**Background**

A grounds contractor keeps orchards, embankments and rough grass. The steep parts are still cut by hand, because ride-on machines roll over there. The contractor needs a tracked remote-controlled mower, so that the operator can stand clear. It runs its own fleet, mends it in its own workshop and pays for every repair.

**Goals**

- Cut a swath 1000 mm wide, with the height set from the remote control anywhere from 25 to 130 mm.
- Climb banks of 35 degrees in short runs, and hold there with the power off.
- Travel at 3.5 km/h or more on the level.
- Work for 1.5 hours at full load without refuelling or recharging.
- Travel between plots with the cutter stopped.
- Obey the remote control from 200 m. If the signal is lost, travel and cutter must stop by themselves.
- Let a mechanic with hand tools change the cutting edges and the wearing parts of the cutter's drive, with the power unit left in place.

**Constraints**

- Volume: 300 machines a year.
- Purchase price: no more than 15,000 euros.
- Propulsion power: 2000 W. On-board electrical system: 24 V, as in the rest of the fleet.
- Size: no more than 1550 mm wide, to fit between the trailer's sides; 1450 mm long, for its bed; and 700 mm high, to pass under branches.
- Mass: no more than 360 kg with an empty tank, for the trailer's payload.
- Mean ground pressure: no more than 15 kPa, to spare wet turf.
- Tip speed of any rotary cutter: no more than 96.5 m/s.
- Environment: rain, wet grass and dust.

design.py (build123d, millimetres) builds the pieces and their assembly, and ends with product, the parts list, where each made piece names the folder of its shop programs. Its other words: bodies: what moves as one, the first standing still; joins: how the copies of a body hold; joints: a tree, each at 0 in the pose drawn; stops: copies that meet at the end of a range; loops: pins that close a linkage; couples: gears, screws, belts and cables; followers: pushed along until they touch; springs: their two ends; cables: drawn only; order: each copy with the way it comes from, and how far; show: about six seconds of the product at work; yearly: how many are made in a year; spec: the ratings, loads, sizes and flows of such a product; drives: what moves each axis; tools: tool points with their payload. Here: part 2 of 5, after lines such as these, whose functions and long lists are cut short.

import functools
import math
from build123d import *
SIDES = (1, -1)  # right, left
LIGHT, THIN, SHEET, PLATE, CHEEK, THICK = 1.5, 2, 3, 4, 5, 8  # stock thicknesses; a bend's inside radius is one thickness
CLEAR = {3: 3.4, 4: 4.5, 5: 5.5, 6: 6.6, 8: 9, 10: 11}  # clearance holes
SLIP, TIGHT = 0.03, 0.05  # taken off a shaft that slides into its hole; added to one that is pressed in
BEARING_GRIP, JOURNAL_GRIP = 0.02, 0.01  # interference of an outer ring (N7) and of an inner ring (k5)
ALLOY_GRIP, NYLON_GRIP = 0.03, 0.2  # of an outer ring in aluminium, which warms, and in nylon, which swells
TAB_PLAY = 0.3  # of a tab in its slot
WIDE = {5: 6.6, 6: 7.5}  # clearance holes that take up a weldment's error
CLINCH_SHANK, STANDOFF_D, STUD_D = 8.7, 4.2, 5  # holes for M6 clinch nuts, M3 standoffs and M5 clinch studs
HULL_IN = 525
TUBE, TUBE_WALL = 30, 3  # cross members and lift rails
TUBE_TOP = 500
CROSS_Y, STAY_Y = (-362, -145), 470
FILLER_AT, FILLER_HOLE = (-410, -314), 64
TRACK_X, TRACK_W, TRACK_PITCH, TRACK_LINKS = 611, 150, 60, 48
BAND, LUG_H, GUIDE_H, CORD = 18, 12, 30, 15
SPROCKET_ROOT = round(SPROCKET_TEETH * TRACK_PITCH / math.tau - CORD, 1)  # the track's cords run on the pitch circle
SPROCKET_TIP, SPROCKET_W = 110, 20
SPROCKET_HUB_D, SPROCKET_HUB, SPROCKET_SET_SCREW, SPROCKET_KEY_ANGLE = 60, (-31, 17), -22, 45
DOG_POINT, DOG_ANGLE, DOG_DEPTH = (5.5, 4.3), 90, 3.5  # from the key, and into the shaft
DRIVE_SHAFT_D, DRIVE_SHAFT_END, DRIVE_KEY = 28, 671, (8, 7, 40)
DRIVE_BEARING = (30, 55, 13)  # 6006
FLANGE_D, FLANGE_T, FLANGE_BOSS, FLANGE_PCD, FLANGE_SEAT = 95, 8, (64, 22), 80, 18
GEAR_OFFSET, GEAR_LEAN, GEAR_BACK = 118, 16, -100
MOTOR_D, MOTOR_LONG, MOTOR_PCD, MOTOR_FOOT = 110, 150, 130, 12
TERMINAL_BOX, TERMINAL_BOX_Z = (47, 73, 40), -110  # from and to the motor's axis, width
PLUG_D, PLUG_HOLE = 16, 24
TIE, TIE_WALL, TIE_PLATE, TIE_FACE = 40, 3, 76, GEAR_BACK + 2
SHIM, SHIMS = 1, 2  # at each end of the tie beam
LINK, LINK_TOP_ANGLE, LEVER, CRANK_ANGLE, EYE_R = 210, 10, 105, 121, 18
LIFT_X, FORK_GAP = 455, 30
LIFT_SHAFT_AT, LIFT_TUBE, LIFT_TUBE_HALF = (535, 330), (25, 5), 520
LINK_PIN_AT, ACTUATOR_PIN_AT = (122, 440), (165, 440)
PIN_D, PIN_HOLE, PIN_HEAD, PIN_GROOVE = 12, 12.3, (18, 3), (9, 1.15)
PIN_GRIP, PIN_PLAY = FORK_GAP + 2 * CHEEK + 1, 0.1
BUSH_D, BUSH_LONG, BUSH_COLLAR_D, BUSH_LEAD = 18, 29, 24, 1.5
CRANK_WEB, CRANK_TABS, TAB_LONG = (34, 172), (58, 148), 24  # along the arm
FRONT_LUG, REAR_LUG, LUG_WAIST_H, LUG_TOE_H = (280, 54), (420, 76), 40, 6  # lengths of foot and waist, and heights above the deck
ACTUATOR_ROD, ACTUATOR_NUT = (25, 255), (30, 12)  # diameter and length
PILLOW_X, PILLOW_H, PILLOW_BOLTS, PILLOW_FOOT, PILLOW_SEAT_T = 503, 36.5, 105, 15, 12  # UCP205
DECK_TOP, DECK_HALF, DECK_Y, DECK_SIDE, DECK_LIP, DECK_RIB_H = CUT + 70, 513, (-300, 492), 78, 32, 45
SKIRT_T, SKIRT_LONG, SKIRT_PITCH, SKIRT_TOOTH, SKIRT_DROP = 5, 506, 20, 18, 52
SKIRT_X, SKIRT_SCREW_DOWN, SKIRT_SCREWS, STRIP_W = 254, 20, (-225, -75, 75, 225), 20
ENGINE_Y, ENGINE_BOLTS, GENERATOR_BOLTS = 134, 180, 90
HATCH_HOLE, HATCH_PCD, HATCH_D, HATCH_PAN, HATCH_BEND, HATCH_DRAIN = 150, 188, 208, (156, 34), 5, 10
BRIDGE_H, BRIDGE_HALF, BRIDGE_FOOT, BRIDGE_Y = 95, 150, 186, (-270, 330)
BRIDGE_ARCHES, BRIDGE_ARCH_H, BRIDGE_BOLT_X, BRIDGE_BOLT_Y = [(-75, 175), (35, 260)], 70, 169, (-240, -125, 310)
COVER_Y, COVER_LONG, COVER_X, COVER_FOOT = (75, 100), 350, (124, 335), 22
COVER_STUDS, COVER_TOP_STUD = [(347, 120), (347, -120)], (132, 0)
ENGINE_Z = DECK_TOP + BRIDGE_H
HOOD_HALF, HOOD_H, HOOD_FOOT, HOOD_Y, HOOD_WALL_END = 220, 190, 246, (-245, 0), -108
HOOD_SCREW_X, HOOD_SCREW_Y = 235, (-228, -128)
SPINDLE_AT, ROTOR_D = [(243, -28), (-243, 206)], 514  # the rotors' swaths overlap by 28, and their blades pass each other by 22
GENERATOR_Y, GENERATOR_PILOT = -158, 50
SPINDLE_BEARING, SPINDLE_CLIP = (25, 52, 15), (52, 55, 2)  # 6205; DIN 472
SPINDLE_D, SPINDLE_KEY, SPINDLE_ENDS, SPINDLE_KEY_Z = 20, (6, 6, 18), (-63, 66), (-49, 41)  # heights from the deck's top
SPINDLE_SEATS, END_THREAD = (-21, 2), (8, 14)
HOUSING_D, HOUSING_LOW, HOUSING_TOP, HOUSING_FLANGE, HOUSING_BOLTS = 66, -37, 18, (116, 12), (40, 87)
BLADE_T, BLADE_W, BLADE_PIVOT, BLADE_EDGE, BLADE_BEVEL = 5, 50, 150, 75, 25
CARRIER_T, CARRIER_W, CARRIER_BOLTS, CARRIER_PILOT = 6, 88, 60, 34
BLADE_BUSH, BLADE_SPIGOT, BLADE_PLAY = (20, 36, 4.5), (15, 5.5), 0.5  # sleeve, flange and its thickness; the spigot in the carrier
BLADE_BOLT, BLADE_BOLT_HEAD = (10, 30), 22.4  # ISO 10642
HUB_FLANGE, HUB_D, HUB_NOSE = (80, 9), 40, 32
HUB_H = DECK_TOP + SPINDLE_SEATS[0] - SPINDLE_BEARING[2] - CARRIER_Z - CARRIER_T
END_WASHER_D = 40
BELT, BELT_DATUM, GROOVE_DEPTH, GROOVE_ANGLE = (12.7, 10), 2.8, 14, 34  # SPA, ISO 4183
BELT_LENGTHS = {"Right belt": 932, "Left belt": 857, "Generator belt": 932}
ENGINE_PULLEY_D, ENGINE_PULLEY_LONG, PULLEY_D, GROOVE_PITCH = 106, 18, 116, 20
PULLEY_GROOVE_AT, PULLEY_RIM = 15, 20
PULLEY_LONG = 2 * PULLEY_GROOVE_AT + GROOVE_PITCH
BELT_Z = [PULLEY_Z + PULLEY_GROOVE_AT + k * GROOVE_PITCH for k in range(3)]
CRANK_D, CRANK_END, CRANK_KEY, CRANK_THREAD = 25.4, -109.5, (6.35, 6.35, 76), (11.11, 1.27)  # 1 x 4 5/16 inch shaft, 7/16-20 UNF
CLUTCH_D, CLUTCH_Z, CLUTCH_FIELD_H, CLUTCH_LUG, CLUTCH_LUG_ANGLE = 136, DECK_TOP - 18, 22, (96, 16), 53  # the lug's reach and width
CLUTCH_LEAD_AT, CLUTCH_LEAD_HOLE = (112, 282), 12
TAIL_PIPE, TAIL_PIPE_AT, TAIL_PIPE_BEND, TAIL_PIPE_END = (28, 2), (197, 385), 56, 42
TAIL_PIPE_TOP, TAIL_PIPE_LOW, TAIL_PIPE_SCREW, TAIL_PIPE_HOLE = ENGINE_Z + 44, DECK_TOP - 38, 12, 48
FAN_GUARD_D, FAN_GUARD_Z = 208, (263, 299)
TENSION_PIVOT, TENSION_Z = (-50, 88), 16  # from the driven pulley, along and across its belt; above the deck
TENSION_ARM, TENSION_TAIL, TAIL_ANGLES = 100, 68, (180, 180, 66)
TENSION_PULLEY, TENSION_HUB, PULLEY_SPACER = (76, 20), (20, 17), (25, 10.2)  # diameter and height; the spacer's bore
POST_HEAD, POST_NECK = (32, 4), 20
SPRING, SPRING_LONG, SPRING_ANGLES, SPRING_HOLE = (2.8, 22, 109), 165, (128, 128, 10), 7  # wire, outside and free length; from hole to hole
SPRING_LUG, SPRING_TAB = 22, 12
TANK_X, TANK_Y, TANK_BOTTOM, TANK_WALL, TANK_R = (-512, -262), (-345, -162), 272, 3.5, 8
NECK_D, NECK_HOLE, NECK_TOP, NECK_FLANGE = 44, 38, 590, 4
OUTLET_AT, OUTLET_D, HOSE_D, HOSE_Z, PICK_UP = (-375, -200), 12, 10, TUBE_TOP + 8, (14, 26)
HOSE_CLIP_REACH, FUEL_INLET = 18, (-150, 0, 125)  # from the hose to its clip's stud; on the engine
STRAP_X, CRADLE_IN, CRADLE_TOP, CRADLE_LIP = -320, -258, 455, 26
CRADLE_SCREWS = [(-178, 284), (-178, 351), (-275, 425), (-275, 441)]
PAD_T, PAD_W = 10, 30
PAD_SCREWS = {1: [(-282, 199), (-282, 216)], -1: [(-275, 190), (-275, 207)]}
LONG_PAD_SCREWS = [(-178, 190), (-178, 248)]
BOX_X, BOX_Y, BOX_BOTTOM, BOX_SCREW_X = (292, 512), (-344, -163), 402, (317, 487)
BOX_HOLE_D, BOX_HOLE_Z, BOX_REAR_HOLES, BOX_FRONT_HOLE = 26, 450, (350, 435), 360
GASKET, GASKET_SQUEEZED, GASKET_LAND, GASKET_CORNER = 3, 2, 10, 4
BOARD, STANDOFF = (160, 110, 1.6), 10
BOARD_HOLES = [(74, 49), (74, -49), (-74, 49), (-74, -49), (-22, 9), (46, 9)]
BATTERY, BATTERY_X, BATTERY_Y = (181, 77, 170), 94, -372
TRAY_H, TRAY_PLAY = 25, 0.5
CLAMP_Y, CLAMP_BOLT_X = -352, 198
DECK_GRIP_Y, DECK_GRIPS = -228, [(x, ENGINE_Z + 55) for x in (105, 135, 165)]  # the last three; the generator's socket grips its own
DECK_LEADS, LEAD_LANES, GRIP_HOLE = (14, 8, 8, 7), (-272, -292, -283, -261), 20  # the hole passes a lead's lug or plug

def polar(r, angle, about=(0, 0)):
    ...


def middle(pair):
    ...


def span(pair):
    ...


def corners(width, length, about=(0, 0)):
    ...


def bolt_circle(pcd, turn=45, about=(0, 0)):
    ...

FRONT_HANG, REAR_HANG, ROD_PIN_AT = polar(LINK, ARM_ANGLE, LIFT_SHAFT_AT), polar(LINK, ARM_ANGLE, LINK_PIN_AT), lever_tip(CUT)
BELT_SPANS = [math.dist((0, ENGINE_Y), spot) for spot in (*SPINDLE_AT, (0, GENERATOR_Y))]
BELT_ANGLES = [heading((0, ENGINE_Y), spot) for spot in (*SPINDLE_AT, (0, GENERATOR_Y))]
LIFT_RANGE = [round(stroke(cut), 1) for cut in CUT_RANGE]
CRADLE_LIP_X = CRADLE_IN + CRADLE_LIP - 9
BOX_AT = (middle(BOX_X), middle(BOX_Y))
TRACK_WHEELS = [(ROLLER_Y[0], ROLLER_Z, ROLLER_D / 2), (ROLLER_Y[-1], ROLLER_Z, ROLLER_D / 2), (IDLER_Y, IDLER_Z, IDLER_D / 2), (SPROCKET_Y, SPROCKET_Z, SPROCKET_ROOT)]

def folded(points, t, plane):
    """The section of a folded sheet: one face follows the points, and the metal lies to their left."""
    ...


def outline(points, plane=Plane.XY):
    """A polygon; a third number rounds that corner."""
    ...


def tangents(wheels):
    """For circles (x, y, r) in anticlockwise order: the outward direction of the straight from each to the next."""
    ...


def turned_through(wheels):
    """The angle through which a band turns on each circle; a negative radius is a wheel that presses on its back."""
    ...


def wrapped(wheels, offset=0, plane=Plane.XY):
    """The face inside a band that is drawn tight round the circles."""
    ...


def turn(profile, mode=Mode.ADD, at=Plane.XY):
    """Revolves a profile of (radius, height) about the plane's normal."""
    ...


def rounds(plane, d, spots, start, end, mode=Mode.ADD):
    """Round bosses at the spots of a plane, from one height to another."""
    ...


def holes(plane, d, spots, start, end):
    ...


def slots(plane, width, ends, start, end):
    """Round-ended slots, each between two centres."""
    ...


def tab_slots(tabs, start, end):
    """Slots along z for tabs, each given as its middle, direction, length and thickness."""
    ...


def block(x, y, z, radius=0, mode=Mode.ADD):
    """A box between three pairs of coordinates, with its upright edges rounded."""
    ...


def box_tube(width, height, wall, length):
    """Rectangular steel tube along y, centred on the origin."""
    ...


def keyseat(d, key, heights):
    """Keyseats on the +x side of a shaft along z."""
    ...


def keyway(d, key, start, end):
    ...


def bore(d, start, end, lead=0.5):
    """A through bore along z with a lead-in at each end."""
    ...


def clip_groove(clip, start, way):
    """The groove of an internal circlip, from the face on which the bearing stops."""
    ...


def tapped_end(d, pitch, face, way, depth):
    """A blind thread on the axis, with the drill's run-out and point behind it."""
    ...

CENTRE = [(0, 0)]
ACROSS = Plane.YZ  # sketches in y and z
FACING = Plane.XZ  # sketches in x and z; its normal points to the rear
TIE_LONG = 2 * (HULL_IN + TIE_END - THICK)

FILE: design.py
def make_tie_beam():
    """It joins the two gearboxes, and takes the overhung sprockets' moment off the side plates."""
    with BuildPart() as beam:
        box_tube(TIE, TIE, TIE_WALL, TIE_LONG)
    return beam.part


def make_tie_plate():
    half = TIE_PLATE / 2
    with BuildPart() as plate:
        block((-half, half), (-half, half), (0, THICK), 8)
        holes(Plane.XY, CLEAR[8], bolt_circle(FLANGE_PCD), 0, THICK)
        holes(Plane.XY, 12, CENTRE, 0, THICK)  # vent
    return plate.part


def make_tie_shim():
    """As many as the hull's width asks for slide in past the loose screws."""
    half = TIE_PLATE / 2
    with BuildPart() as shim:
        block((-half, half), (-half, half), (0, SHIM), 3)
        slots(Plane.XY, CLEAR[8], [((x, y), (x, -TIE_PLATE)) for x, y in bolt_circle(FLANGE_PCD)[:2]], 0, SHIM)
    return shim.part


# Deck lift


def make_lift_tube():
    with BuildPart() as tube:
        rounds(Plane.XY, LIFT_TUBE[0], CENTRE, -LIFT_TUBE_HALF, LIFT_TUBE_HALF)
        holes(Plane.XY, LIFT_TUBE[0] - 2 * LIFT_TUBE[1], CENTRE, -LIFT_TUBE_HALF, LIFT_TUBE_HALF)
    return tube.part


def make_bell_crank():
    """Its arm lies along x, and carries the deck; the actuator pushes its lever. Rods through the eyes of all four line them up for welding."""
    tips = [(LINK, 0), polar(LEVER, -CRANK_ANGLE)]
    with BuildPart() as crank:
        for tip in tips:
            extrude(wrapped([(0, 0, 26), (*tip, EYE_R - 2)]), CHEEK / 2, both=True)
        holes(Plane.XY, LIFT_TUBE[0] + 0.3, CENTRE, -CHEEK, CHEEK)
        holes(Plane.XY, PIN_HOLE, tips, -CHEEK, CHEEK)
        tab_slots([((x, 0), 0, TAB_LONG, CHEEK) for x in CRANK_TABS], -CHEEK, CHEEK)
    return crank.part


def make_crank_web():
    """Its tabs space and clock two bell cranks; the three make an H-beam that holds the deck sideways at every height."""
    with BuildPart() as web:
        block(CRANK_WEB, (-FORK_GAP / 2, FORK_GAP / 2), (-CHEEK / 2, CHEEK / 2))
        for x in CRANK_TABS:
            block((x - TAB_LONG / 2, x + TAB_LONG / 2), (-FORK_GAP / 2 - CHEEK, FORK_GAP / 2 + CHEEK), (-CHEEK / 2, CHEEK / 2))
    return web.part


def make_lift_link():
    with BuildPart() as link:
        extrude(wrapped([(0, 0, EYE_R), (LINK, 0, EYE_R)]), THICK / 2, both=True)
        holes(Plane.XY, BUSH_D, [(0, 0), (LINK, 0)], -THICK, THICK)
    return link.part


def lug(height, foot, waist, t, hole):
    """Its long foot spreads the link's pull along the deck, and its tab stands in a slot; its origin lies in its eye."""
    edge = [(foot / 2, -height), (foot / 2, LUG_TOE_H - height), (waist / 2, LUG_WAIST_H - height, EYE_R), polar(EYE_R, 10)]
    with BuildPart() as plate:
        with BuildSketch(ACROSS):
            add(outline([*edge, *[(-p[0], *p[1:]) for p in edge[::-1]]]))
            with Locations((0, -height)):
                Rectangle(TAB_LONG, 2 * SHEET)
            Circle(EYE_R)
            Circle(hole / 2, mode=Mode.SUBTRACT)
        extrude(amount=t / 2, both=True)
    return plate.part


def make_front_lug():
    return lug(FRONT_HANG[1] - DECK_TOP, *FRONT_LUG, THICK, BUSH_D)


def make_rear_lug():
    return lug(REAR_HANG[1] - DECK_TOP, *REAR_LUG, CHEEK, PIN_HOLE)


def make_pivot_bush():
    """Its collar stops on the link, and sets it in the middle of the fork; its chamfers lead it in."""
    r, collar, end = (BUSH_D + TIGHT) / 2, BUSH_COLLAR_D / 2, BUSH_LONG / 2
    with BuildPart() as bush:
        turn([(0, -end), (collar - BUSH_LEAD, -end), (collar, BUSH_LEAD - end), (collar, -THICK / 2), (r, -THICK / 2), (r, end - BUSH_LEAD), (r - BUSH_LEAD, end), (0, end)])
        holes(Plane.XY, PIN_D, CENTRE, -end, end)
    return bush.part


PIN_R, PIN_END = (PIN_D - PIN_PLAY) / 2, PIN_GRIP + PIN_GROOVE[1] + 3.5


def make_pivot_pin():
    """Its head bears at z = 0; an E-clip holds its other end."""
    groove = [(PIN_R, PIN_GRIP), (PIN_GROOVE[0] / 2, PIN_GRIP), (PIN_GROOVE[0] / 2, PIN_GRIP + PIN_GROOVE[1]), (PIN_R, PIN_GRIP + PIN_GROOVE[1])]
    with BuildPart() as pin:
        turn([(0, -PIN_HEAD[1]), (PIN_HEAD[0] / 2, -PIN_HEAD[1]), (PIN_HEAD[0] / 2, 0), (PIN_R, 0), *groove, (PIN_R, PIN_END - 1), (PIN_R - 1, PIN_END), (0, PIN_END)])
    return pin.part


# Deck and cutter


def tension_pivot(k):
    """Seen from above, from the crankshaft, with x along belt k."""
    return BELT_SPANS[k] + TENSION_PIVOT[0], TENSION_PIVOT[1]


def belt_wheels(k, arm_angle):
    return [(0, 0, ENGINE_PULLEY_D / 2), (BELT_SPANS[k], 0, PULLEY_D / 2), (*polar(TENSION_ARM, arm_angle, tension_pivot(k)), -TENSION_PULLEY[0] / 2)]


def datum_length(wheels):
    straights = sum(math.sqrt(math.dist(a[:2], b[:2]) ** 2 - (a[2] - b[2]) ** 2) for a, b in zip(wheels, wheels[1:] + wheels[:1]))
    return straights + sum(math.radians(angle) * (wheel[2] - BELT_DATUM) for wheel, angle in zip(wheels, turned_through(wheels)))


def tight_angle(k, length):
    """Where the arm comes to rest on a belt of that length."""
    slack, tight = 180, 230
    while tight - slack > 1e-4:
        angle = middle((slack, tight))
        slack, tight = (angle, tight) if datum_length(belt_wheels(k, angle)) < length else (slack, angle)
    return tight


def by_belt(k, spot):
    """The machine's x and y of a spot that is given along and across belt k."""
    return polar(spot[1], BELT_ANGLES[k] + 90, polar(spot[0], BELT_ANGLES[k], (0, ENGINE_Y)))


BELTS = range(len(BELT_LENGTHS))
REST_ANGLES = [tight_angle(k, length) for k, length in enumerate(BELT_LENGTHS.values())]
TENSION_POSTS = [by_belt(k, tension_pivot(k)) for k in BELTS]
ARM_WAYS, SPRING_WAYS = ([belt + angle for belt, angle in zip(BELT_ANGLES, angles)] for angles in (REST_ANGLES, SPRING_ANGLES))
TAIL_TIPS = [polar(TENSION_TAIL, ARM_WAYS[k] + TAIL_ANGLES[k], TENSION_POSTS[k]) for k in BELTS]
SPRING_LUGS = [polar(SPRING_LONG, SPRING_WAYS[k], TAIL_TIPS[k]) for k in BELTS]
CHEEK_X = [s * (LIFT_X + way * (FORK_GAP + CHEEK) / 2) for s in SIDES for way in SIDES]


def bridge_bolts():
    return [(s * BRIDGE_BOLT_X, y) for s in SIDES for y in BRIDGE_BOLT_Y]


def hood_studs():
    return [(s * HOOD_SCREW_X, y) for s in SIDES for y in HOOD_SCREW_Y]


def on_covers(spots):
    """Where these spots of a belt cover lie on the deck, right and left."""
    return [(s * x, at + s * y) for s, at in zip(SIDES, COVER_Y) for x, y in spots]


def hatch_studs():
    return bolt_circle(HATCH_PCD, 0, (0, ENGINE_Y))


def make_deck():
    """Its top lies at z = 0. Sides and rear wall reach 8 below the blades, and their two corners are welded shut."""
    bend, rear = 2 * SHEET, DECK_Y[0]
    lugs = [((s * LIFT_X, FRONT_HANG[0]), 90, TAB_LONG, THICK) for s in SIDES] + [((x, REAR_HANG[0]), 90, TAB_LONG, CHEEK) for x in CHEEK_X]
    with BuildPart() as deck:
        sides = [(DECK_HALF, -DECK_SIDE), (DECK_HALF, 0), (-DECK_HALF, 0), (-DECK_HALF, -DECK_SIDE)]
        extrude(folded(sides, SHEET, FACING.offset(-rear - bend - 1)), span(DECK_Y) - 2 * bend - 2, dir=(0, 1, 0))
        extrude(folded([(DECK_Y[1], -DECK_LIP), (DECK_Y[1], 0), (rear, 0), (rear, -DECK_SIDE)], SHEET, ACROSS), DECK_HALF - bend - 1, both=True)
        for s in SIDES:
            block((s * (DECK_HALF - SHEET), s * DECK_HALF), (rear, rear + 2 * bend), (-DECK_SIDE, -bend - 2))
            block((s * (DECK_HALF - 2 * bend), s * (DECK_HALF - SHEET - 0.4)), (rear, rear + SHEET), (-DECK_SIDE, -bend - 2))
        holes(FACING, CLEAR[6], [(s * SKIRT_X + x, -SKIRT_SCREW_DOWN) for s in SIDES for x in SKIRT_SCREWS], -DECK_Y[1], SHEET - DECK_Y[1])
        for d, spots in (
            (HOUSING_D + 0.3, SPINDLE_AT),
            (CLEAR[8], [polar(y, angle + 90, polar(x, angle, spot)) for spot, angle in zip(SPINDLE_AT, BELT_ANGLES) for x, y in corners(*HOUSING_BOLTS)]),
            (CLEAR[8], bridge_bolts()),
            (HATCH_HOLE, [(0, ENGINE_Y)]),
            (POST_NECK + TAB_PLAY, TENSION_POSTS),
            (TAIL_PIPE_HOLE, [(TAIL_PIPE_AT[0], TAIL_PIPE_AT[1] - 3)]),
            (STUD_D, hood_studs() + on_covers(COVER_STUDS) + hatch_studs()),
        ):
            holes(Plane.XY, d, spots, -SHEET, 0)
        notch = (polar(CLUTCH_LUG[0] / 2 + 1, CLUTCH_LUG_ANGLE, (0, ENGINE_Y)), CLUTCH_LUG_ANGLE, *CLUTCH_LUG)  # it keeps the clutch's field from turning
        tab_slots([*lugs, notch, *[(spot, way, SPRING_TAB, PLATE) for spot, way in zip(SPRING_LUGS, SPRING_WAYS)]], -SHEET, 0)
    return deck.part


def make_deck_rib():
    """It carries the engine's weight out to the front lugs."""
    half = LIFT_X - THICK / 2
    with BuildPart() as rib:
        block((-half, half), (-PLATE / 2, PLATE / 2), (0, DECK_RIB_H))
    return rib.part


def make_hatch():
    """A pan under the clutch, with its floor at z = 0. With it off, the clutch comes out and frees the belts."""
    (d, depth), t, bend = HATCH_PAN, LIGHT, HATCH_BEND
    inside = [(HATCH_DRAIN / 2, 0), (d / 2, 0, bend), (d / 2, depth, bend + t), (HATCH_D / 2, depth)]
    with BuildPart() as hatch:
        turn([*inside, (HATCH_D / 2, depth - t), (d / 2 + t, depth - t, bend), (d / 2 + t, -t, bend + t), (HATCH_DRAIN / 2, -t)])
        holes(Plane.XY, CLEAR[5], bolt_circle(HATCH_PCD, 0), depth - t, depth)
    return hatch.part


def skirt_outline():
    teeth, half = int(SKIRT_LONG // SKIRT_PITCH), SKIRT_LONG / 2
    root = SKIRT_TOOTH - SKIRT_DROP
    tips = [(k - (teeth - 1) / 2) * SKIRT_PITCH for k in range(teeth)]
    edge = [point for x in tips for point in ((x - 8, root), (x - 2, -SKIRT_DROP), (x + 2, -SKIRT_DROP), (x + 8, root))]
    return [(-half, STRIP_W / 2), (-half, root), *edge, (half, root), (half, STRIP_W / 2)]


def make_skirt():
    """Its screws lie along x."""
    with BuildPart() as skirt:
        extrude(outline(skirt_outline()), SKIRT_T, dir=(0, 0, 1))
        holes(Plane.XY, CLEAR[6], [(x, 0) for x in SKIRT_SCREWS], 0, SKIRT_T)
    return skirt.part


def make_skirt_strip():
    with BuildPart() as strip:
        block((-SKIRT_LONG / 2, SKIRT_LONG / 2), (-STRIP_W / 2, STRIP_W / 2), (0, THIN), 2)
        holes(Plane.XY, CLEAR[6], [(x, 0) for x in SKIRT_SCREWS], 0, THIN)
    return strip.part


def hat(half, height, foot, t):
    """The section of a channel that stands on two outward feet."""
    return [(foot, t), (half, t), (half, height), (-half, height), (-half, t), (-foot, t)]


def make_engine_bridge():
    """It stands on the deck at z = 0; the belts leave through its arches."""
    top = (BRIDGE_H - PLATE, BRIDGE_H)
    with BuildPart() as bridge:
        extrude(folded(hat(BRIDGE_HALF, BRIDGE_H, BRIDGE_FOOT, PLATE), PLATE, FACING.offset(-BRIDGE_Y[0])), span(BRIDGE_Y), dir=(0, 1, 0))
        for s, (rear, front) in zip(SIDES, BRIDGE_ARCHES):
            arch = [(rear, -1), (front, -1), (front, BRIDGE_ARCH_H, 20), (rear, BRIDGE_ARCH_H, 20)]
            extrude(outline(arch, ACROSS), BRIDGE_FOOT, dir=(s, 0, 0), mode=Mode.SUBTRACT)
        holes(Plane.XY, STUD_D, on_covers([COVER_TOP_STUD]), *top)
        holes(Plane.XY, CLEAR[8], bridge_bolts(), 0, PLATE)
        holes(Plane.XY, 66, [(0, ENGINE_Y)], *top)
        holes(Plane.XY, CLEAR[10], corners(ENGINE_BOLTS, ENGINE_BOLTS, (0, ENGINE_Y)), *top)
        holes(Plane.XY, GENERATOR_PILOT + 0.3, [(0, GENERATOR_Y)], *top)
        holes(Plane.XY, CLEAR[8], corners(GENERATOR_BOLTS, GENERATOR_BOLTS, (0, GENERATOR_Y)), *top)
        holes(Plane.XY, CLUTCH_LEAD_HOLE, [CLUTCH_LEAD_AT], *top)
    return bridge.part


def make_belt_cover():
    """Over a spindle's pulley and its tensioner: its top lies on the bridge, its foot on the deck at z = 0."""
    (inner, outer), top, half, bend = COVER_X, BRIDGE_H + LIGHT, COVER_LONG / 2, 2 * LIGHT + 0.5
    with BuildPart() as cover:
        extrude(folded([(outer + COVER_FOOT, LIGHT), (outer, LIGHT), (outer, top), (inner, top)], LIGHT, FACING), half - bend, both=True)
        ends = folded([(half, 2 * PLATE), (half, top), (-half, top), (-half, 2 * PLATE)], LIGHT, ACROSS.offset(BRIDGE_HALF + 5))
        extrude(ends, outer - bend - BRIDGE_HALF - 5, dir=(1, 0, 0))
        holes(Plane.XY, WIDE[5], [*COVER_STUDS, COVER_TOP_STUD], 0, top)
    return cover.part


def make_generator_hood():
    """Open at both ends for the generator's air and the cables; its walls stop short of the belt cover."""
    with BuildPart() as hood:
        extrude(folded(hat(HOOD_HALF, HOOD_H, HOOD_FOOT, LIGHT), LIGHT, FACING.offset(-HOOD_Y[0])), span(HOOD_Y), dir=(0, 1, 0))
        cut = [(HOOD_WALL_END, -1), (HOOD_Y[1], -1), (HOOD_Y[1], HOOD_H - 30), (HOOD_WALL_END, HOOD_H - 80)]
        extrude(outline(cut, ACROSS), HOOD_FOOT, both=True, mode=Mode.SUBTRACT)
        holes(Plane.XY, WIDE[5], hood_studs(), 0, LIGHT)
    return hood.part


def tension_arm(tail_angle):
    """It swings on a bush at the origin; its pulley stands on x, and the spring hooks into its tail."""
    tail = polar(TENSION_TAIL, tail_angle)
    with BuildPart() as arm:
        for tip in ((TENSION_ARM, 0, 14), (*tail, SPRING_LUG / 2)):
            extrude(wrapped([(0, 0, EYE_R), tip]), THICK / 2, both=True)
        for d, spot in ((BUSH_D, (0, 0)), (10, (TENSION_ARM, 0)), (SPRING_HOLE, tail)):
            holes(Plane.XY, d, [spot], -THICK, THICK)
    return arm.part


def make_tension_arm():
    return tension_arm(TAIL_ANGLES[0])


def make_generator_arm():
    return tension_arm(TAIL_ANGLES[2])


POST_SHOULDER = TENSION_Z - BUSH_LONG / 2
POST_GROOVE = POST_SHOULDER + BUSH_LONG + 0.3
POST_END = POST_GROOVE + PIN_GROOVE[1] + 3.5

def make_tension_post():
    """Heights are from the deck's top; its head is welded under the deck."""
    head, neck, root = POST_HEAD[0] / 2, POST_NECK / 2, PIN_GROOVE[0] / 2
    groove = [(PIN_R, POST_GROOVE), (root, POST_GROOVE), (root, POST_GROOVE + PIN_GROOVE[1]), (PIN_R, POST_GROOVE + PIN_GROOVE[1])]
    with BuildPart() as post:
        turn([(0, -SHEET - POST_HEAD[1]), (head, -SHEET - POST_HEAD[1]), (head, -SHEET), (neck, -SHEET), (neck, POST_SHOULDER - 0.5), (neck - 0.5, POST_SHOULDER),
            (PIN_R, POST_SHOULDER), *groove, (PIN_R, POST_END - 1), (PIN_R - 1, POST_END), (0, POST_END)])
    return post.part


def make_pulley_spacer():
    """Each lifts a tension pulley to the next belt up."""
    with BuildPart() as spacer:
        rounds(Plane.XY, PULLEY_SPACER[0], CENTRE, 0, GROOVE_PITCH)
        holes(Plane.XY, PULLEY_SPACER[1], CENTRE, 0, GROOVE_PITCH)
    return spacer.part


def make_spring_lug():
    """Its tab stands in a slot of the deck, whose top lies at z = 0."""
    half, tab = SPRING_LUG / 2, SPRING_TAB / 2
    edge = [(tab, -SHEET), (tab, 0), (half, 0), (half, TENSION_Z + half, 8)]
    with BuildPart() as plate:
        extrude(outline([*edge, *[(-p[0], *p[1:]) for p in edge[::-1]]], FACING), PLATE / 2, both=True)
        holes(FACING, SPRING_HOLE, [(0, TENSION_Z)], -PLATE, PLATE)
    return plate.part


def make_tail_pipe():
    """It leads the exhaust down through the deck, and out of the hull into the cutter's draught. Its mouth on the silencer lies at z = 0."""
    (d, wall), drop = TAIL_PIPE, TAIL_PIPE_TOP - TAIL_PIPE_LOW
    with BuildPart() as pipe:
        with BuildLine(ACROSS):
            FilletPolyline((0, 0), (0, -drop), (-TAIL_PIPE_BEND - TAIL_PIPE_END, -drop), radius=TAIL_PIPE_BEND)
        with BuildSketch():
            Circle(d / 2)
            Circle(d / 2 - wall, mode=Mode.SUBTRACT)
        sweep()
        holes(ACROSS, CLEAR[4], [(0, -TAIL_PIPE_SCREW)], -d, d)
    return pipe.part


def make_spindle_housing():
    """Its flange lies on the deck at z = 0. Two 6205 bearings are pressed in, and stop on two circlips."""
    with BuildPart() as housing:
        r, flange = HOUSING_D / 2, HOUSING_FLANGE[0] / 2
        turn([(0, HOUSING_LOW), (r - 1, HOUSING_LOW), (r, HOUSING_LOW + 1), (r, 0), (flange, 0), (flange, HOUSING_FLANGE[1]), (r, HOUSING_FLANGE[1]),
            (r, HOUSING_TOP), (0, HOUSING_TOP)])
        bore(SPINDLE_BEARING[1] - ALLOY_GRIP, HOUSING_LOW, HOUSING_TOP)
        for seat, way in zip(SPINDLE_SEATS, SIDES):
            clip_groove(SPINDLE_CLIP, seat, way)
        holes(Plane.XY, 8, corners(*HOUSING_BOLTS), 0, HOUSING_FLANGE[1])
    return housing.part


SPINDLE_COLLAR_D, SPINDLE_JOURNAL = 30, SPINDLE_BEARING[2] - 0.5


def make_spindle():
    """Heights are from the deck's top."""
    journal, end = (SPINDLE_BEARING[0] + JOURNAL_GRIP) / 2, (SPINDLE_D - SLIP) / 2
    halves = [
        [(SPINDLE_COLLAR_D / 2, seat), (journal, seat), (journal, seat + way * (SPINDLE_JOURNAL - 0.5)), (journal - 0.5, seat + way * SPINDLE_JOURNAL),
            (end, seat + way * SPINDLE_JOURNAL), (end, tip - way * 0.5), (end - 0.5, tip), (0, tip)]
        for seat, tip, way in zip(SPINDLE_SEATS, SPINDLE_ENDS, (-1, 1))
    ]
    with BuildPart() as spindle:
        turn([*halves[0][::-1], *halves[1]])
        keyseat(SPINDLE_D, SPINDLE_KEY, SPINDLE_KEY_Z)
        for tip, way in zip(SPINDLE_ENDS, SIDES):
            tapped_end(END_THREAD[0], 1.25, tip, way, END_THREAD[1])
    return spindle.part


HUB_PILOT, HUB_PILOT_PLAY = CARRIER_T - 0.2, 0.3


def make_blade_hub():
    """The carrier lies against its face at z = 0."""
    pilot, flange = (CARRIER_PILOT - HUB_PILOT_PLAY) / 2, HUB_FLANGE[0] / 2
    with BuildPart() as hub:
        turn([(0, -HUB_PILOT), (pilot - 0.5, -HUB_PILOT), (pilot, 0.5 - HUB_PILOT), (pilot, 0), (flange, 0), (flange, HUB_FLANGE[1]), (HUB_D / 2, HUB_FLANGE[1]),
            (HUB_D / 2, HUB_H - 4), (HUB_NOSE / 2, HUB_H), (0, HUB_H)])
        bore(SPINDLE_D, -HUB_PILOT, HUB_H)
        keyway(SPINDLE_D, SPINDLE_KEY, -HUB_PILOT, HUB_H)
        holes(Plane.XY, 8, [(0, way * CARRIER_BOLTS / 2) for way in SIDES], 0, HUB_FLANGE[1])
    return hub.part


def make_blade_carrier():
    with BuildPart() as carrier:
        extrude(wrapped([(-BLADE_PIVOT, 0, BLADE_W / 2), (0, 0, CARRIER_W / 2)]), CARRIER_T, dir=(0, 0, 1))
        mirror(about=Plane.YZ)
        holes(Plane.XY, CARRIER_PILOT, CENTRE, 0, CARRIER_T)
        holes(Plane.XY, 8.4, [(0, way * CARRIER_BOLTS / 2) for way in SIDES], 0, CARRIER_T)
        holes(Plane.XY, BLADE_SPIGOT[0], [(way * BLADE_PIVOT, 0) for way in SIDES], 0, CARRIER_T)
    return carrier.part


BLADE_TIP = round(math.sqrt((ROTOR_D / 2) ** 2 - (BLADE_W / 2) ** 2) - BLADE_PIVOT, 1)
BLADE_LAND, BLADE_BOLT_HOLE = 0.5, 10.3


def blade_blank():
    with BuildPart() as blank:
        with BuildSketch():
            with Locations((BLADE_TIP / 2, 0)):
                Rectangle(BLADE_TIP, BLADE_W)
            Circle(BLADE_W / 2)
            Circle(BLADE_BUSH[0] / 2 + 0.2, mode=Mode.SUBTRACT)
        extrude(amount=BLADE_T)
    return blank.part


def make_blade():
    """Its pivot is the origin. The edge that leads, as the rotor turns clockwise, is ground."""
    half, rise = BLADE_W / 2, BLADE_T - BLADE_LAND
    with BuildPart() as blade:
        add(blade_blank())
        bevel = [(-half, BLADE_LAND), (rise / math.tan(math.radians(BLADE_BEVEL)) - half, BLADE_T), (-half, BLADE_T)]
        extrude(outline(bevel, ACROSS.offset(BLADE_TIP - BLADE_EDGE)), BLADE_EDGE, dir=(1, 0, 0), mode=Mode.SUBTRACT)
    return blade.part


BLADE_SPIGOT_PLAY, BLADE_SPIGOT_END = 0.1, BLADE_T + BLADE_PLAY + BLADE_SPIGOT[1]


def make_blade_bush():
    """The blade lies on its flange at z = 0, and swings free however tight the bolt is. Its spigot carries the blade's pull, and its flange shields the bolt's head."""
    (sleeve, flange, t), spigot, shoulder = BLADE_BUSH, (BLADE_SPIGOT[0] - BLADE_SPIGOT_PLAY) / 2, BLADE_T + BLADE_PLAY
    seat = [(BLADE_BOLT_HOLE / 2, (BLADE_BOLT_HEAD - BLADE_BOLT_HOLE) / 2 - t), (BLADE_BOLT_HEAD / 2, -t)]
    with BuildPart() as bush:
        turn([*seat, (flange / 2 - 2, -t), (flange / 2, 2 - t), (flange / 2, 0), (sleeve / 2, 0), (sleeve / 2, shoulder), (spigot, shoulder),
            (spigot, BLADE_SPIGOT_END - 0.5), (spigot - 0.5, BLADE_SPIGOT_END), (BLADE_BOLT_HOLE / 2, BLADE_SPIGOT_END)])
    return bush.part


def thick_washer(hole, t):
    with BuildPart() as washer:
        rounds(Plane.XY, END_WASHER_D, CENTRE, 0, t)
        holes(Plane.XY, hole, CENTRE, 0, t)
    return washer.part


def make_end_washer():
    return thick_washer(CLEAR[END_THREAD[0]], PLATE)


def make_crankshaft_washer():
    """It spans the clutch's bore, and stays flat with the bolt tightened to 68 N m."""
    return thick_washer(12, THICK)


def vee_half(depth):
    """Half the width of a belt's groove at that depth."""
    return BELT[0] / 2 - depth * math.tan(math.radians(GROOVE_ANGLE / 2))


def vee(d, z):
    return [(d / 2, z - vee_half(0)), (d / 2 - GROOVE_DEPTH, z - vee_half(GROOVE_DEPTH)), (d / 2 - GROOVE_DEPTH, z + vee_half(GROOVE_DEPTH)), (d / 2, z + vee_half(0))]


def make_pulley():
    """For the spindles and the generator. Turned over, it takes the next belt up."""
    r, rim = PULLEY_D / 2, (PULLEY_GROOVE_AT - PULLEY_RIM / 2, PULLEY_GROOVE_AT + PULLEY_RIM / 2)
    with BuildPart() as pulley:
        turn([(0, 0), (HUB_NOSE / 2, 0), (HUB_D / 2, 4), (HUB_D / 2, rim[0]), (r, rim[0]), *vee(PULLEY_D, PULLEY_GROOVE_AT), (r, rim[1]), (HUB_D / 2, rim[1]),
            (HUB_D / 2, PULLEY_LONG - 4), (HUB_NOSE / 2, PULLEY_LONG), (0, PULLEY_LONG)])
        bore(SPINDLE_D, 0, PULLEY_LONG)
        keyway(SPINDLE_D, SPINDLE_KEY, 0, PULLEY_LONG)
    return pulley.part


def make_engine_pulley():
    """It drives the generator whenever the engine runs."""
    r = ENGINE_PULLEY_D / 2
    with BuildPart() as pulley:
        turn([(0, 0), (r, 0), *vee(ENGINE_PULLEY_D, ENGINE_PULLEY_LONG / 2), (r, ENGINE_PULLEY_LONG), (0, ENGINE_PULLEY_LONG)])
        bore(CRANK_D, 0, ENGINE_PULLEY_LONG)
        keyway(CRANK_D, CRANK_KEY, 0, ENGINE_PULLEY_LONG)
    return pulley.part


def rubbing_pad(screws):
    """It steadies the rear of the raised deck; its origin lies between its screws."""
    half = span([z for _, z in screws]) / 2
    with BuildPart() as pad:
        block((-half - 12, half + 12), (-PAD_W / 2, PAD_W / 2), (0, PAD_T), 5)
        holes(Plane.XY, 4, [(-half, 0), (half, 0)], 0, PAD_T)
    return pad.part


def make_rubbing_pad():
    return rubbing_pad(PAD_SCREWS[1])


def make_long_rubbing_pad():
    return rubbing_pad(LONG_PAD_SCREWS)


# Tank and electrics


def tank_body(inset=0):
    """The tank's outside, or a surface that far inside it."""
    with BuildPart() as body:
        block((TANK_X[0] + inset, TANK_X[1] - inset), (TANK_Y[0] + inset, TANK_Y[1] - inset), (TANK_BOTTOM + inset, TUBE_TOP - inset))
        fillet(body.edges(), TANK_R - inset)
    return body.part


def make_fuel_tank():
    """9 litres. Both its openings are in its top."""
    with BuildPart() as tank:
        add(tank_body())
        add(tank_body(TANK_WALL), mode=Mode.SUBTRACT)
        holes(Plane.XY, NECK_HOLE, [FILLER_AT], TUBE_TOP - TANK_R, TUBE_TOP)
        holes(Plane.XY, OUTLET_D, [OUTLET_AT], TUBE_TOP - TANK_R, TUBE_TOP)
    return tank.part


CRADLE_Y = (CROSS_Y[0] - TUBE / 2, CROSS_Y[1] + TUBE / 2)


def make_tank_cradle():
    floor, lip = TANK_BOTTOM - THIN, TUBE_TOP - TUBE - THIN
    line = [(-HULL_IN, CRADLE_TOP), (-HULL_IN, floor), (CRADLE_IN, floor), (CRADLE_IN, lip), (CRADLE_IN + CRADLE_LIP, lip)]
    with BuildPart() as cradle:
        extrude(folded(line, THIN, FACING.offset(-CRADLE_Y[0])), span(CRADLE_Y), dir=(0, 1, 0))
        holes(ACROSS, CLEAR[5], CRADLE_SCREWS, -HULL_IN, THIN - HULL_IN)
        holes(Plane.XY, WIDE[5], [(CRADLE_LIP_X, y) for y in CROSS_Y], lip, lip + THIN)
    return cradle.part


def make_tank_strap():
    with BuildPart() as strap:
        block((-15, 15), CRADLE_Y, (0, SHEET), 4)
        holes(Plane.XY, WIDE[5], [(0, y) for y in CROSS_Y], 0, SHEET)
    return strap.part


def box_studs():
    return [(x, y) for x in BOX_SCREW_X for y in CROSS_Y]


def standoffs():
    return [(BOX_AT[0] + x, BOX_AT[1] + y) for x, y in BOARD_HOLES]


BOX_RIM = TUBE_TOP + THIN


def make_control_box():
    """A channel that hangs between two cross members; its two ends are seam welded on."""
    rear, front = BOX_Y
    with BuildPart() as box:
        section = [(CRADLE_Y[0], TUBE_TOP), (rear, TUBE_TOP), (rear, BOX_BOTTOM), (front, BOX_BOTTOM), (front, TUBE_TOP), (CRADLE_Y[1], TUBE_TOP)]
        extrude(folded(section, THIN, ACROSS.offset(BOX_X[0] + THIN)), span(BOX_X) - 2 * THIN, dir=(1, 0, 0))
        holes(Plane.XY, WIDE[5], box_studs(), TUBE_TOP, BOX_RIM)
        holes(Plane.XY, STANDOFF_D, standoffs(), BOX_BOTTOM, BOX_BOTTOM + THIN)
        holes(FACING, BOX_HOLE_D, [(x, BOX_HOLE_Z) for x in BOX_REAR_HOLES], -rear - THIN, -rear)
        holes(FACING, BOX_HOLE_D, [(BOX_FRONT_HOLE, BOX_HOLE_Z)], -front, THIN - front)
    return box.part


def make_box_end():
    rear, front, low = BOX_Y[0] - THIN, BOX_Y[1] + THIN, BOX_BOTTOM - 1
    with BuildPart() as end:
        extrude(outline([(rear, low, 4), (front, low, 4), (front, BOX_RIM), (rear, BOX_RIM)], ACROSS), THIN / 2, both=True)
    return end.part


def gasket_edges():
    """Its outer and inner edge, each as x and y."""
    return [(BOX_X, CRADLE_Y), ((BOX_X[0] + GASKET_LAND, BOX_X[1] - GASKET_LAND), BOX_Y)]


def make_box_gasket():
    """Closed-cell foam; the cover squeezes it by a third."""
    outer, inner = gasket_edges()
    with BuildPart() as gasket:
        block(*outer, (0, GASKET), GASKET_CORNER)
        block(*inner, (0, GASKET), GASKET_CORNER, Mode.SUBTRACT)
        holes(Plane.XY, CLEAR[5], box_studs(), 0, GASKET)
    return gasket.part


def make_box_cover():
    with BuildPart() as cover:
        block(BOX_X, CRADLE_Y, (0, THIN), 4)
        holes(Plane.XY, WIDE[5], box_studs(), 0, THIN)
    return cover.part


def make_control_board():
    with BuildPart() as board:
        block((-BOARD[0] / 2, BOARD[0] / 2), (-BOARD[1] / 2, BOARD[1] / 2), (0, BOARD[2]))
        holes(Plane.XY, 3.2, BOARD_HOLES, 0, BOARD[2])
    return board.part


def make_deck_cable_bracket():
    """x and z are the machine's; a split strain-relief bush snaps into each hole."""
    inner, outer, high = DECK_GRIPS[0][0] - 18, DECK_GRIPS[2][0] + 18, DECK_GRIPS[2][1] + 18
    with BuildPart() as bracket:
        extrude(outline([(inner, ENGINE_Z), (BRIDGE_HALF - 10, ENGINE_Z), (outer, high - 36, 8), (outer, high, 8), (inner, high, 8)], FACING), SHEET, dir=(0, -1, 0))
        holes(FACING, GRIP_HOLE, DECK_GRIPS, 0, SHEET)
    return bracket.part


def make_battery_tray():
    """Its underside lies at z = 0."""
    x, y, bend = BATTERY[0] / 2 + TRAY_PLAY + THIN, BATTERY[1] / 2 + TRAY_PLAY + THIN, 2 * THIN + 0.5
    with BuildPart() as tray:
        for half, other, plane in ((x, y, FACING), (y, x, ACROSS)):
            extrude(folded([(-half, TRAY_H), (-half, 0), (half, 0), (half, TRAY_H)], THIN, plane), other - bend, both=True)
    return tray.part


def make_battery_bar():
    with BuildPart() as bar:
        block((-CLAMP_BOLT_X - 14, CLAMP_BOLT_X + 14), (-15, 15), (0, CHEEK), 4)
        holes(Plane.XY, CLEAR[8], [(s * CLAMP_BOLT_X, 0) for s in SIDES], 0, CHEEK)
    return bar.part


# Bought: running gear and drives


def along_track(start, count):
    """Evenly spaced places on the track's inner face, x across it and z pointing out, from that angle on the sprocket."""
    wheels, out = TRACK_WHEELS, tangents(TRACK_WHEELS)
    runs = []
    for k, (wheel, following) in enumerate(zip(wheels, wheels[1:] + wheels[:1])):
        sweep_angle = (out[k] - out[k - 1]) % 360
        runs.append((math.radians(sweep_angle) * (wheel[2] + CORD), wheel, out[k - 1], sweep_angle))
        runs.append((math.dist(polar(wheel[2], out[k], wheel), polar(following[2], out[k], following)), wheel, out[k], 0))
    total = sum(run[0] for run in runs)
    first = sum(run[0] for run in runs[:-2]) + math.radians((start - out[-2]) % 360) * (wheels[-1][2] + CORD)
    places = []
    for k in range(count):
        way = (first + k * total / count) % total
        for length, wheel, angle, sweep_angle in runs:
            if way <= length:
                break
            way -= length
        angle += sweep_angle * way / length
        spot = polar(0 if sweep_angle else way, angle + 90, polar(wheel[2], angle, wheel))
        places.append(Plane((0, *spot), x_dir=(1, 0, 0), z_dir=(0, *polar(1, angle))).location)
    return places


def tapered(base, top, low, high):
    """A ruled block between two outlines that are symmetric about x, each given as (x, half length)."""
    with BuildPart() as lump:
        loft([outline([*half, *[(x, -y) for x, y in half[::-1]]], Plane.XY.offset(z)) for half, z in ((base, low), (top, high))], ruled=True)
    return lump.part


def make_track():
    """150 x 60 x 48: two rows of star lugs, pairs of guide teeth, and a pocket for the sprocket between each two."""
    lug_base = [(9, 11), (21, 13), (27, 26), (42, 21), (56, 27), (63, 14), (TRACK_W / 2 - 0.5, 12)]
    lug_top = [(17, 4), (28, 5), (33, 13), (42, 9), (52, 14), (58, 5), (TRACK_W / 2 - 3, 4)]
    lugs = [tapered([(s * x, y) for x, y in lug_base], [(s * x, y) for x, y in lug_top], BAND - 5, BAND + LUG_H) for s in SIDES]
    guides = [tapered([(s * 13, 13), (s * 30, 13)], [(s * 17, 4), (s * 25, 4)], 3, -GUIDE_H) for s in SIDES]
    pocket = tapered([(-12.5, 18), (12.5, 18)], [(-12, 9), (12, 9)], -3, SPROCKET_TIP - SPROCKET_ROOT + 1)
    places = along_track(150, 2 * TRACK_LINKS)
    lumps = [place * lump for place in places[1::2] for lump in lugs + guides]
    above_ground = lambda lump: lump if lump.bounding_box(optimal=False).min.Z > -0.01 else lump.split(Plane.XY)
    with BuildPart() as track:
        extrude(wrapped(TRACK_WHEELS, BAND, ACROSS), TRACK_W / 2, both=True)
        extrude(wrapped(TRACK_WHEELS, BAND + 1.5, ACROSS), 1.5, both=True)  # the mould's seam
        extrude(wrapped(TRACK_WHEELS, 0, ACROSS), TRACK_W / 2, both=True, mode=Mode.SUBTRACT)
        add([place * pocket for place in places[::2]], clean=False, mode=Mode.SUBTRACT)
        add([above_ground(lump) for lump in lumps], clean=False)
    return track.part


DRIVE_SHOULDER = TRACK_X + SPROCKET_HUB[0] - HULL_IN
DRIVE_KEY_Z = DRIVE_SHOULDER + 4 + DRIVE_KEY[2] / 2
DRIVE_BEARING_Z = SHEET + FLANGE_SEAT - DRIVE_BEARING[2]
INPUT = [(GEAR_OFFSET, 0)]


def make_gearbox_case():
    """z points outboard from the side plate's inner face, x toward the motor. Two planetary stages and a spur stage, 30 to 1."""
    with BuildPart() as case:
        extrude(wrapped([(0, 0, 74), (GEAR_OFFSET, 0, 58)], 0, Plane.XY.offset(TIE_FACE)), -TIE_FACE - 15, dir=(0, 0, 1))
        block((GEAR_OFFSET - MOTOR_D / 2, GEAR_OFFSET + MOTOR_D / 2), (-MOTOR_D / 2, MOTOR_D / 2), (GEAR_BACK, GEAR_BACK + 22), 8)
        rounds(Plane.XY, FLANGE_D, CENTRE, -15, 0)
        rounds(Plane.XY, DRIVE_BEARING[1] - SLIP, CENTRE, 0, DRIVE_BEARING_Z)
        rounds(Plane.XY, PLUG_D, INPUT, -15, SHEET + 2)
        for d, spots, heights in (
            (139, CENTRE, (-46, -22)),
            (36.1, CENTRE, (-80, DRIVE_BEARING_Z)),
            (100, INPUT, (-86, -22)),
            (30.1, INPUT, (GEAR_BACK, -86)),
            (70, INPUT, (GEAR_BACK, GEAR_BACK + 3)),
            (6, INPUT, (0, SHEET + 2)),
            (8, bolt_circle(FLANGE_PCD), (-18, 0)),
            (8, bolt_circle(FLANGE_PCD), (TIE_FACE, TIE_FACE + 16)),
            (8, bolt_circle(MOTOR_PCD, about=INPUT[0]), (GEAR_BACK, GEAR_BACK + 18)),
        ):
            holes(Plane.XY, d, spots, *heights)
    return case.part


def make_gearbox_output():
    r, end = (DRIVE_SHAFT_D - SLIP) / 2, DRIVE_SHAFT_END - HULL_IN
    with BuildPart() as shaft:
        wheel = [(0, -79.8), (18, -79.8), (18, -45.8), (68.5, -45.8), (68.5, -22.2), (18, -22.2), (18, DRIVE_BEARING_Z)]
        turn([*wheel, (DRIVE_BEARING[0] / 2, DRIVE_BEARING_Z), (DRIVE_BEARING[0] / 2, DRIVE_SHOULDER), (r, DRIVE_SHOULDER), (r, end - 1), (r - 1, end), (2.5, end),
            (0, end - 4)])
        keyseat(DRIVE_SHAFT_D, DRIVE_KEY, [DRIVE_KEY_Z])
        dog = Plane((0, 0, TRACK_X + SPROCKET_SET_SCREW - HULL_IN), z_dir=(*polar(1, DOG_ANGLE), 0))
        holes(dog, DOG_POINT[0] + 0.1, CENTRE, DRIVE_SHAFT_D / 2 - DOG_DEPTH, DRIVE_SHAFT_D)  # spotted through the sprocket's hub
    return shaft.part


def make_gearbox_carrier():
    """The planet carrier, with the pinion of the spur stage."""
    with BuildPart() as carrier:
        turn([(15.05, -85.8), (49.95, -85.8), (49.95, -48), (49, -48), (49, -22.2), (0, -22.2), (0, -55), (15.05, -55)])
    return carrier.part


def flatted(d, start, end, mode=Mode.ADD):
    """A shaft with one flat, or the hole that takes it."""
    with BuildSketch(Plane.XY.offset(start)) as section:
        Circle(d / 2)
        with Locations((d - 1.5, 0)):
            Rectangle(d, d, mode=Mode.SUBTRACT)
    extrude(section.sketch, end - start, mode=mode)


def make_gearbox_input():
    with BuildPart() as sun:
        rounds(Plane.XY, 30, CENTRE, GEAR_BACK + 4, -55.2)
        flatted(14, GEAR_BACK + 4, -68, Mode.SUBTRACT)
    return sun.part


def make_motor_stator():
    """Its flange face lies at z = 0, its shaft points along z. Hall sensors sit in its rear shield."""
    r = MOTOR_D / 2
    with BuildPart() as stator:
        turn([(0, 2.8), (34.95, 2.8), (34.95, 0), (r - 1, 0), (r - 1, 4 - MOTOR_LONG), (r - 5, -MOTOR_LONG), (0, -MOTOR_LONG)])
        block((-r, r), (-r, r), (-MOTOR_FOOT, 0), 8)
        inner, outer, width = TERMINAL_BOX
        block((-outer, -inner), (-width / 2, width / 2), (TERMINAL_BOX_Z - 20, TERMINAL_BOX_Z + 20), 3)
        holes(Plane.XY, 65, CENTRE, -130, -20)
        holes(Plane.XY, 17.05, CENTRE, -MOTOR_LONG, 3)
        holes(Plane.XY, CLEAR[8], bolt_circle(MOTOR_PCD), -MOTOR_FOOT, 0)
    return stator.part


def make_motor_rotor():
    """Magnet drum, shaft and brake disc."""
    with BuildPart() as rotor:
        back = -MOTOR_LONG
        turn([(0, 3.8), (8.5, 3.8), (8.5, -20.2), (32, -20.2), (32, -129.8), (8.5, -129.8), (8.5, back - 5), (34, back - 5), (34, back - 11), (0, back - 11)])
        flatted(14, 3.8, 30)
    return rotor.part


def make_motor_brake():
    """Spring-applied; its coil lifts it."""
    with BuildPart() as brake:
        turn([(35, 0), (50, 0), (52.5, -3), (52.5, -37), (49.5, -40), (0, -40), (0, -11.3), (35, -11.3)])
    return brake.part


def make_actuator_case():
    """Its rear pin lies along x, and it pushes along y; the motor hangs under the tube. Its stroke and limit switches end where the cut's range does."""
    closed, extended = (math.dist(ROD_PIN_AT, ACTUATOR_PIN_AT) + end - ACTUATOR_ROD[1] for end in LIFT_RANGE)
    with BuildPart() as case:
        extrude(wrapped([(0, 0, 14), (16, 0, 14)], 0, ACROSS), FORK_GAP / 2 - 0.5, both=True)
        extrude(wrapped([(0, -6, 28), (0, -52, 28)], 0, FACING.offset(-24)), 38, dir=(0, 1, 0))
        extrude(outline([(x, z, 8) for x, z in ((20, 20), (-20, 20), (-20, -20), (20, -20))], FACING.offset(-62)), 238, dir=(0, 1, 0))
        rounds(FACING, 52, [(0, -52)], -180, -62)
        rounds(FACING, 20, [(0, -52)], -186, -180)
        holes(FACING, ACTUATOR_ROD[0] + 0.1, CENTRE, -300, -closed)
        holes(FACING, ACTUATOR_NUT[0] + 0.1, CENTRE, -extended - ACTUATOR_NUT[1], -closed)
        holes(ACROSS, PIN_D, CENTRE, -FORK_GAP, FORK_GAP)
    return case.part


def make_actuator_rod():
    """Its eye is the origin."""
    with BuildPart() as rod:
        rounds(FACING, ACTUATOR_ROD[0], CENTRE, 0, ACTUATOR_ROD[1])
        rounds(FACING, ACTUATOR_NUT[0], CENTRE, ACTUATOR_ROD[1] - ACTUATOR_NUT[1], ACTUATOR_ROD[1])
        rounds(ACROSS, 28, CENTRE, 0.5 - FORK_GAP / 2, FORK_GAP / 2 - 0.5)
        holes(ACROSS, PIN_D, CENTRE, -FORK_GAP, FORK_GAP)
    return rod.part


def make_pillow_block():
    """UCP205; its foot lies toward +y."""
    half = PILLOW_BOLTS / 2
    with BuildPart() as housing:
        block((-half - 17, half + 17), (PILLOW_H - PILLOW_FOOT, PILLOW_H), (-19, 19), 3)
        rounds(Plane.XY, 70, CENTRE, -13, 13)
        block((-35, 35), (0, PILLOW_H), (-13, 13))
        holes(Plane.XY, 34, CENTRE, -19, 19)
        holes(Plane.XY, 38, CENTRE, -8, 8)
        holes(FACING, 12, [(-half, 0), (half, 0)], -PILLOW_H, 0)
    return housing.part


def make_pillow_insert():
    with BuildPart() as ring:
        rounds(Plane.XY, 33.9, CENTRE, -14, 22)
        rounds(Plane.XY, 37.9, CENTRE, -7.9, 7.9)
        holes(Plane.XY, LIFT_TUBE[0], CENTRE, -14, 22)
        holes(FACING, 6, [(0, 17.5)], 0, 20)
    return ring.part


# Bought: the engine, about its crankshaft, with its mounting face at z = 0

SHROUD_LOW = 165
OIL_CAP_AT, AIR_KNOB_AT, STARTER_AT = (-164, -96), (-168, 256), (152, 50)
CRANK_SHOULDER, SILENCER_AT = BELT_Z[2] + ENGINE_PULLEY_LONG / 2 - ENGINE_Z, (0, 12, 18)
SHROUD_PANEL, SHROUD_GROOVES, GUARD_SCREWS = ((-62, 62), (141, 250)), range(-54, 55, 18), bolt_circle(218)
# Rows of the shroud: y, half width, height of its shoulders, half width and height of its spine
SHROUD = [(-127, 100, 205, 50, 206), (-121, 128, 230, 62, 231), (-100, 144, 243, 75, 245), (-40, 148, 248, 88, 252), (40, 148, 248, 92, 259), (120, 146, 247, 94, 262),
    (190, 142, 244, 90, 259), (245, 134, 235, 84, 251), (275, 122, 216, 78, 231), (290, 104, 190, 70, 198)]


def make_engine_block():
    """Sump, crankcase, finned cylinder, head, starter, fuel pump, carburettor and oil filler."""
    with BuildPart() as engine:
        turn([(0, -6), (32, -6), (32, 0), (120, 0), (122, 60), (114, 64), (114, SHROUD_LOW), (0, SHROUD_LOW)])
        rounds(Plane.XY, 32, corners(ENGINE_BOLTS, ENGINE_BOLTS), 0, 40)
        rounds(FACING, 112, [(0, 100)], -225, -90)
        for k in range(7):
            block((-72, 72), (120 + 14 * k, 124 + 14 * k), (36, SHROUD_LOW))
        block((-68, 68), (218, 262), (40, SHROUD_LOW), 10)
        block((-50, 50), (255, 286), (55, 145), 12)
        rounds(Plane.XY, 66, [STARTER_AT], 55, SHROUD_LOW)
        block((100, STARTER_AT[0]), (30, 70), (110, 150))
        rounds(Plane.XY, 6, [(STARTER_AT[0], STARTER_AT[1] - 15)], 43, 55)
        rounds(FACING, 17, [(STARTER_AT[0], 75)], -STARTER_AT[1], 50 - STARTER_AT[1])  # socket for solenoid, ignition, fuel valve and clutch
        for d, end in ((46, FUEL_INLET[0] + 16), (HOSE_D + 2, FUEL_INLET[0])):
            rounds(ACROSS, d, [FUEL_INLET[1:]], end, -105)
        rounds(ACROSS, 36, [(236, 120)], -150, -60)
        block((-200, -145), (208, 262), (95, SHROUD_LOW), 8)
        rounds(ACROSS, 34, [(238, 90)], 60, 150)
        rounds(Plane.XY, 28, [OIL_CAP_AT], 20, 228)
        extrude(wrapped([(*OIL_CAP_AT, 13), (-90, -50, 13)], 0, Plane.XY.offset(20)), 28, dir=(0, 0, 1))
        extrude(wrapped([(OIL_CAP_AT[1], 200, 10), (-46, 204, 10)], 0, ACROSS.offset(-157)), 3, dir=(1, 0, 0))  # the filler's stay and its bolt
        rounds(ACROSS, 11, [(-46, 204)], -163, -149)
        holes(Plane.XY, 35.05, CENTRE, -6, SHROUD_LOW)
        holes(Plane.XY, 150, CENTRE, 45, 135)
        holes(Plane.XY, 10, corners(ENGINE_BOLTS, ENGINE_BOLTS), 0, 28)
    return engine.part


CRANK_KEY_Z = CRANK_SHOULDER - 2 - CRANK_KEY[2] / 2


def make_crankshaft():
    """With its flywheel and cooling fan."""
    r = (CRANK_D - SLIP) / 2
    with BuildPart() as crank:
        webs = [(17.5, 45.2), (65, 45.2), (65, 70), (17.5, 70), (17.5, 110), (65, 110), (65, 134.8), (17.5, 134.8)]
        turn([(0, CRANK_END), (r - 0.5, CRANK_END), (r, CRANK_END + 0.5), (r, CRANK_SHOULDER), (17.5, CRANK_SHOULDER), *webs, (17.5, 175), (98, 175), (98, 215),
            (25, 215), (25, 250), (0, 250)])
        with BuildSketch(Plane.XY.offset(215)):
            with PolarLocations(76, 12):
                Rectangle(40, 3, rotation=20)
        extrude(amount=28)
        keyseat(CRANK_D, CRANK_KEY, [CRANK_KEY_Z])
        holes(Plane.XY, CRANK_THREAD[0], CENTRE, CRANK_END, CRANK_END + 30)
    return crank.part


def crowned(y, half, top, low, radius, x=0):
    return outline([(x - half, low), (x + half, low), (x + half, top, radius), (x - half, top, radius)], FACING.offset(-y))


def spine(sunk=0):
    """The shroud's raised middle, or the same so much lower."""
    with BuildPart() as ridge:
        loft([crowned(y + 1, half, top - sunk, SHROUD_LOW + 5 - sunk, 20) for y, _, _, half, top in SHROUD[4:]])
    return ridge.part

def make_engine_shroud():
    seat = FAN_GUARD_Z[0]
    with BuildPart() as marks:  # the label's recess, and the grooves down the nose
        block(*SHROUD_PANEL, (SHROUD_LOW + 40, seat + 5), 8)
        for x in SHROUD_GROOVES:
            block((x - 1.5, x + 1.5), (SHROUD_PANEL[1][1] + 6, SHROUD[-1][0] - 3), (SHROUD_LOW + 40, seat))
        add(spine(1.5), mode=Mode.SUBTRACT)
    with BuildPart() as shroud:
        loft([crowned(y, half, top, SHROUD_LOW, min(36, top - SHROUD_LOW - 4)) for y, half, top, _, _ in SHROUD])
        add(spine())
        turn([(0, 225), (141, 225), (120, seat - 5), (118, seat - 1), (110, seat - 1), (110, seat), (0, seat)])
        holes(Plane.XY, 220, CENTRE, seat, seat + 10)
        holes(Plane.XY, 17, GUARD_SCREWS, seat, seat + 10)
        turn([(0, SHROUD_LOW), (38, SHROUD_LOW), (38, 205), (26, 238, 5), (0, 238)], at=Plane((*STARTER_AT, 0)))
        block((-400, 400), (-400, SHROUD[0][0]), (0, seat), mode=Mode.SUBTRACT)
        add(marks.part, mode=Mode.SUBTRACT)
        holes(Plane.XY, 216, CENTRE, SHROUD_LOW, 246)
        holes(Plane.XY, 196, CENTRE, SHROUD_LOW, seat)
        for s in SIDES:  # heads of its screws
            rounds(ACROSS, 14, [(-62, 182), (108, 182)][: 1 + (s > 0)], s * 140, s * 153)
        rounds(ACROSS, 12, [(-11, 212)], -154, -140)
    return shroud.part


def make_fan_guard():
    r, (low, top) = FAN_GUARD_D / 2, FAN_GUARD_Z
    with BuildPart() as guard:
        turn([(r - 3, low), (r + 4, low), (r + 4, low + 3), (r, low + 3), (r, top - 2, 4), (r - 8, top), (0, top), (0, top - 3), (r - 9, top - 3), (r - 3, top - 6)])
        with BuildSketch(Plane.XY.offset(top - 4)) as openings:
            for k in range(8, 0, -1):
                Circle(14 + 10 * k)
                Circle(8 + 10 * k, mode=Mode.SUBTRACT)
            with PolarLocations(r / 2, 16):
                Rectangle(r, 3, mode=Mode.SUBTRACT)
        extrude(openings.sketch, 5, mode=Mode.SUBTRACT)
        with PolarLocations(r - 1, 60):
            with Locations((0, 0, middle(FAN_GUARD_Z) - 2)):
                Box(10, 5.5, 20, mode=Mode.SUBTRACT)
        rounds(Plane.XY, 15, GUARD_SCREWS, low, low + 3.5)  # its four feet and their screws
        rounds(Plane.XY, 8, GUARD_SCREWS, low, low + 6.5)
    return guard.part


def make_air_cleaner():
    rows = [(84, 26, 212), (92, 38, 228), (120, 46, 236), (190, 48, 236), (240, 42, 230), (270, 34, 220), (280, 24, 205)]
    with BuildPart() as cleaner:
        loft([crowned(y, half, top, SHROUD_LOW, 20, -149 - half) for y, half, top in rows])
        for x in (-178, -192, -206):
            block((x - 1.5, x + 1.5), (125, 200), (235, 240), mode=Mode.SUBTRACT)
        rounds(Plane.XY, 32, [AIR_KNOB_AT], 200, 236)
        block((AIR_KNOB_AT[0] - 4, AIR_KNOB_AT[0] + 4), (AIR_KNOB_AT[1] - 15, AIR_KNOB_AT[1] + 15), (236, 247), 3)
    return cleaner.part
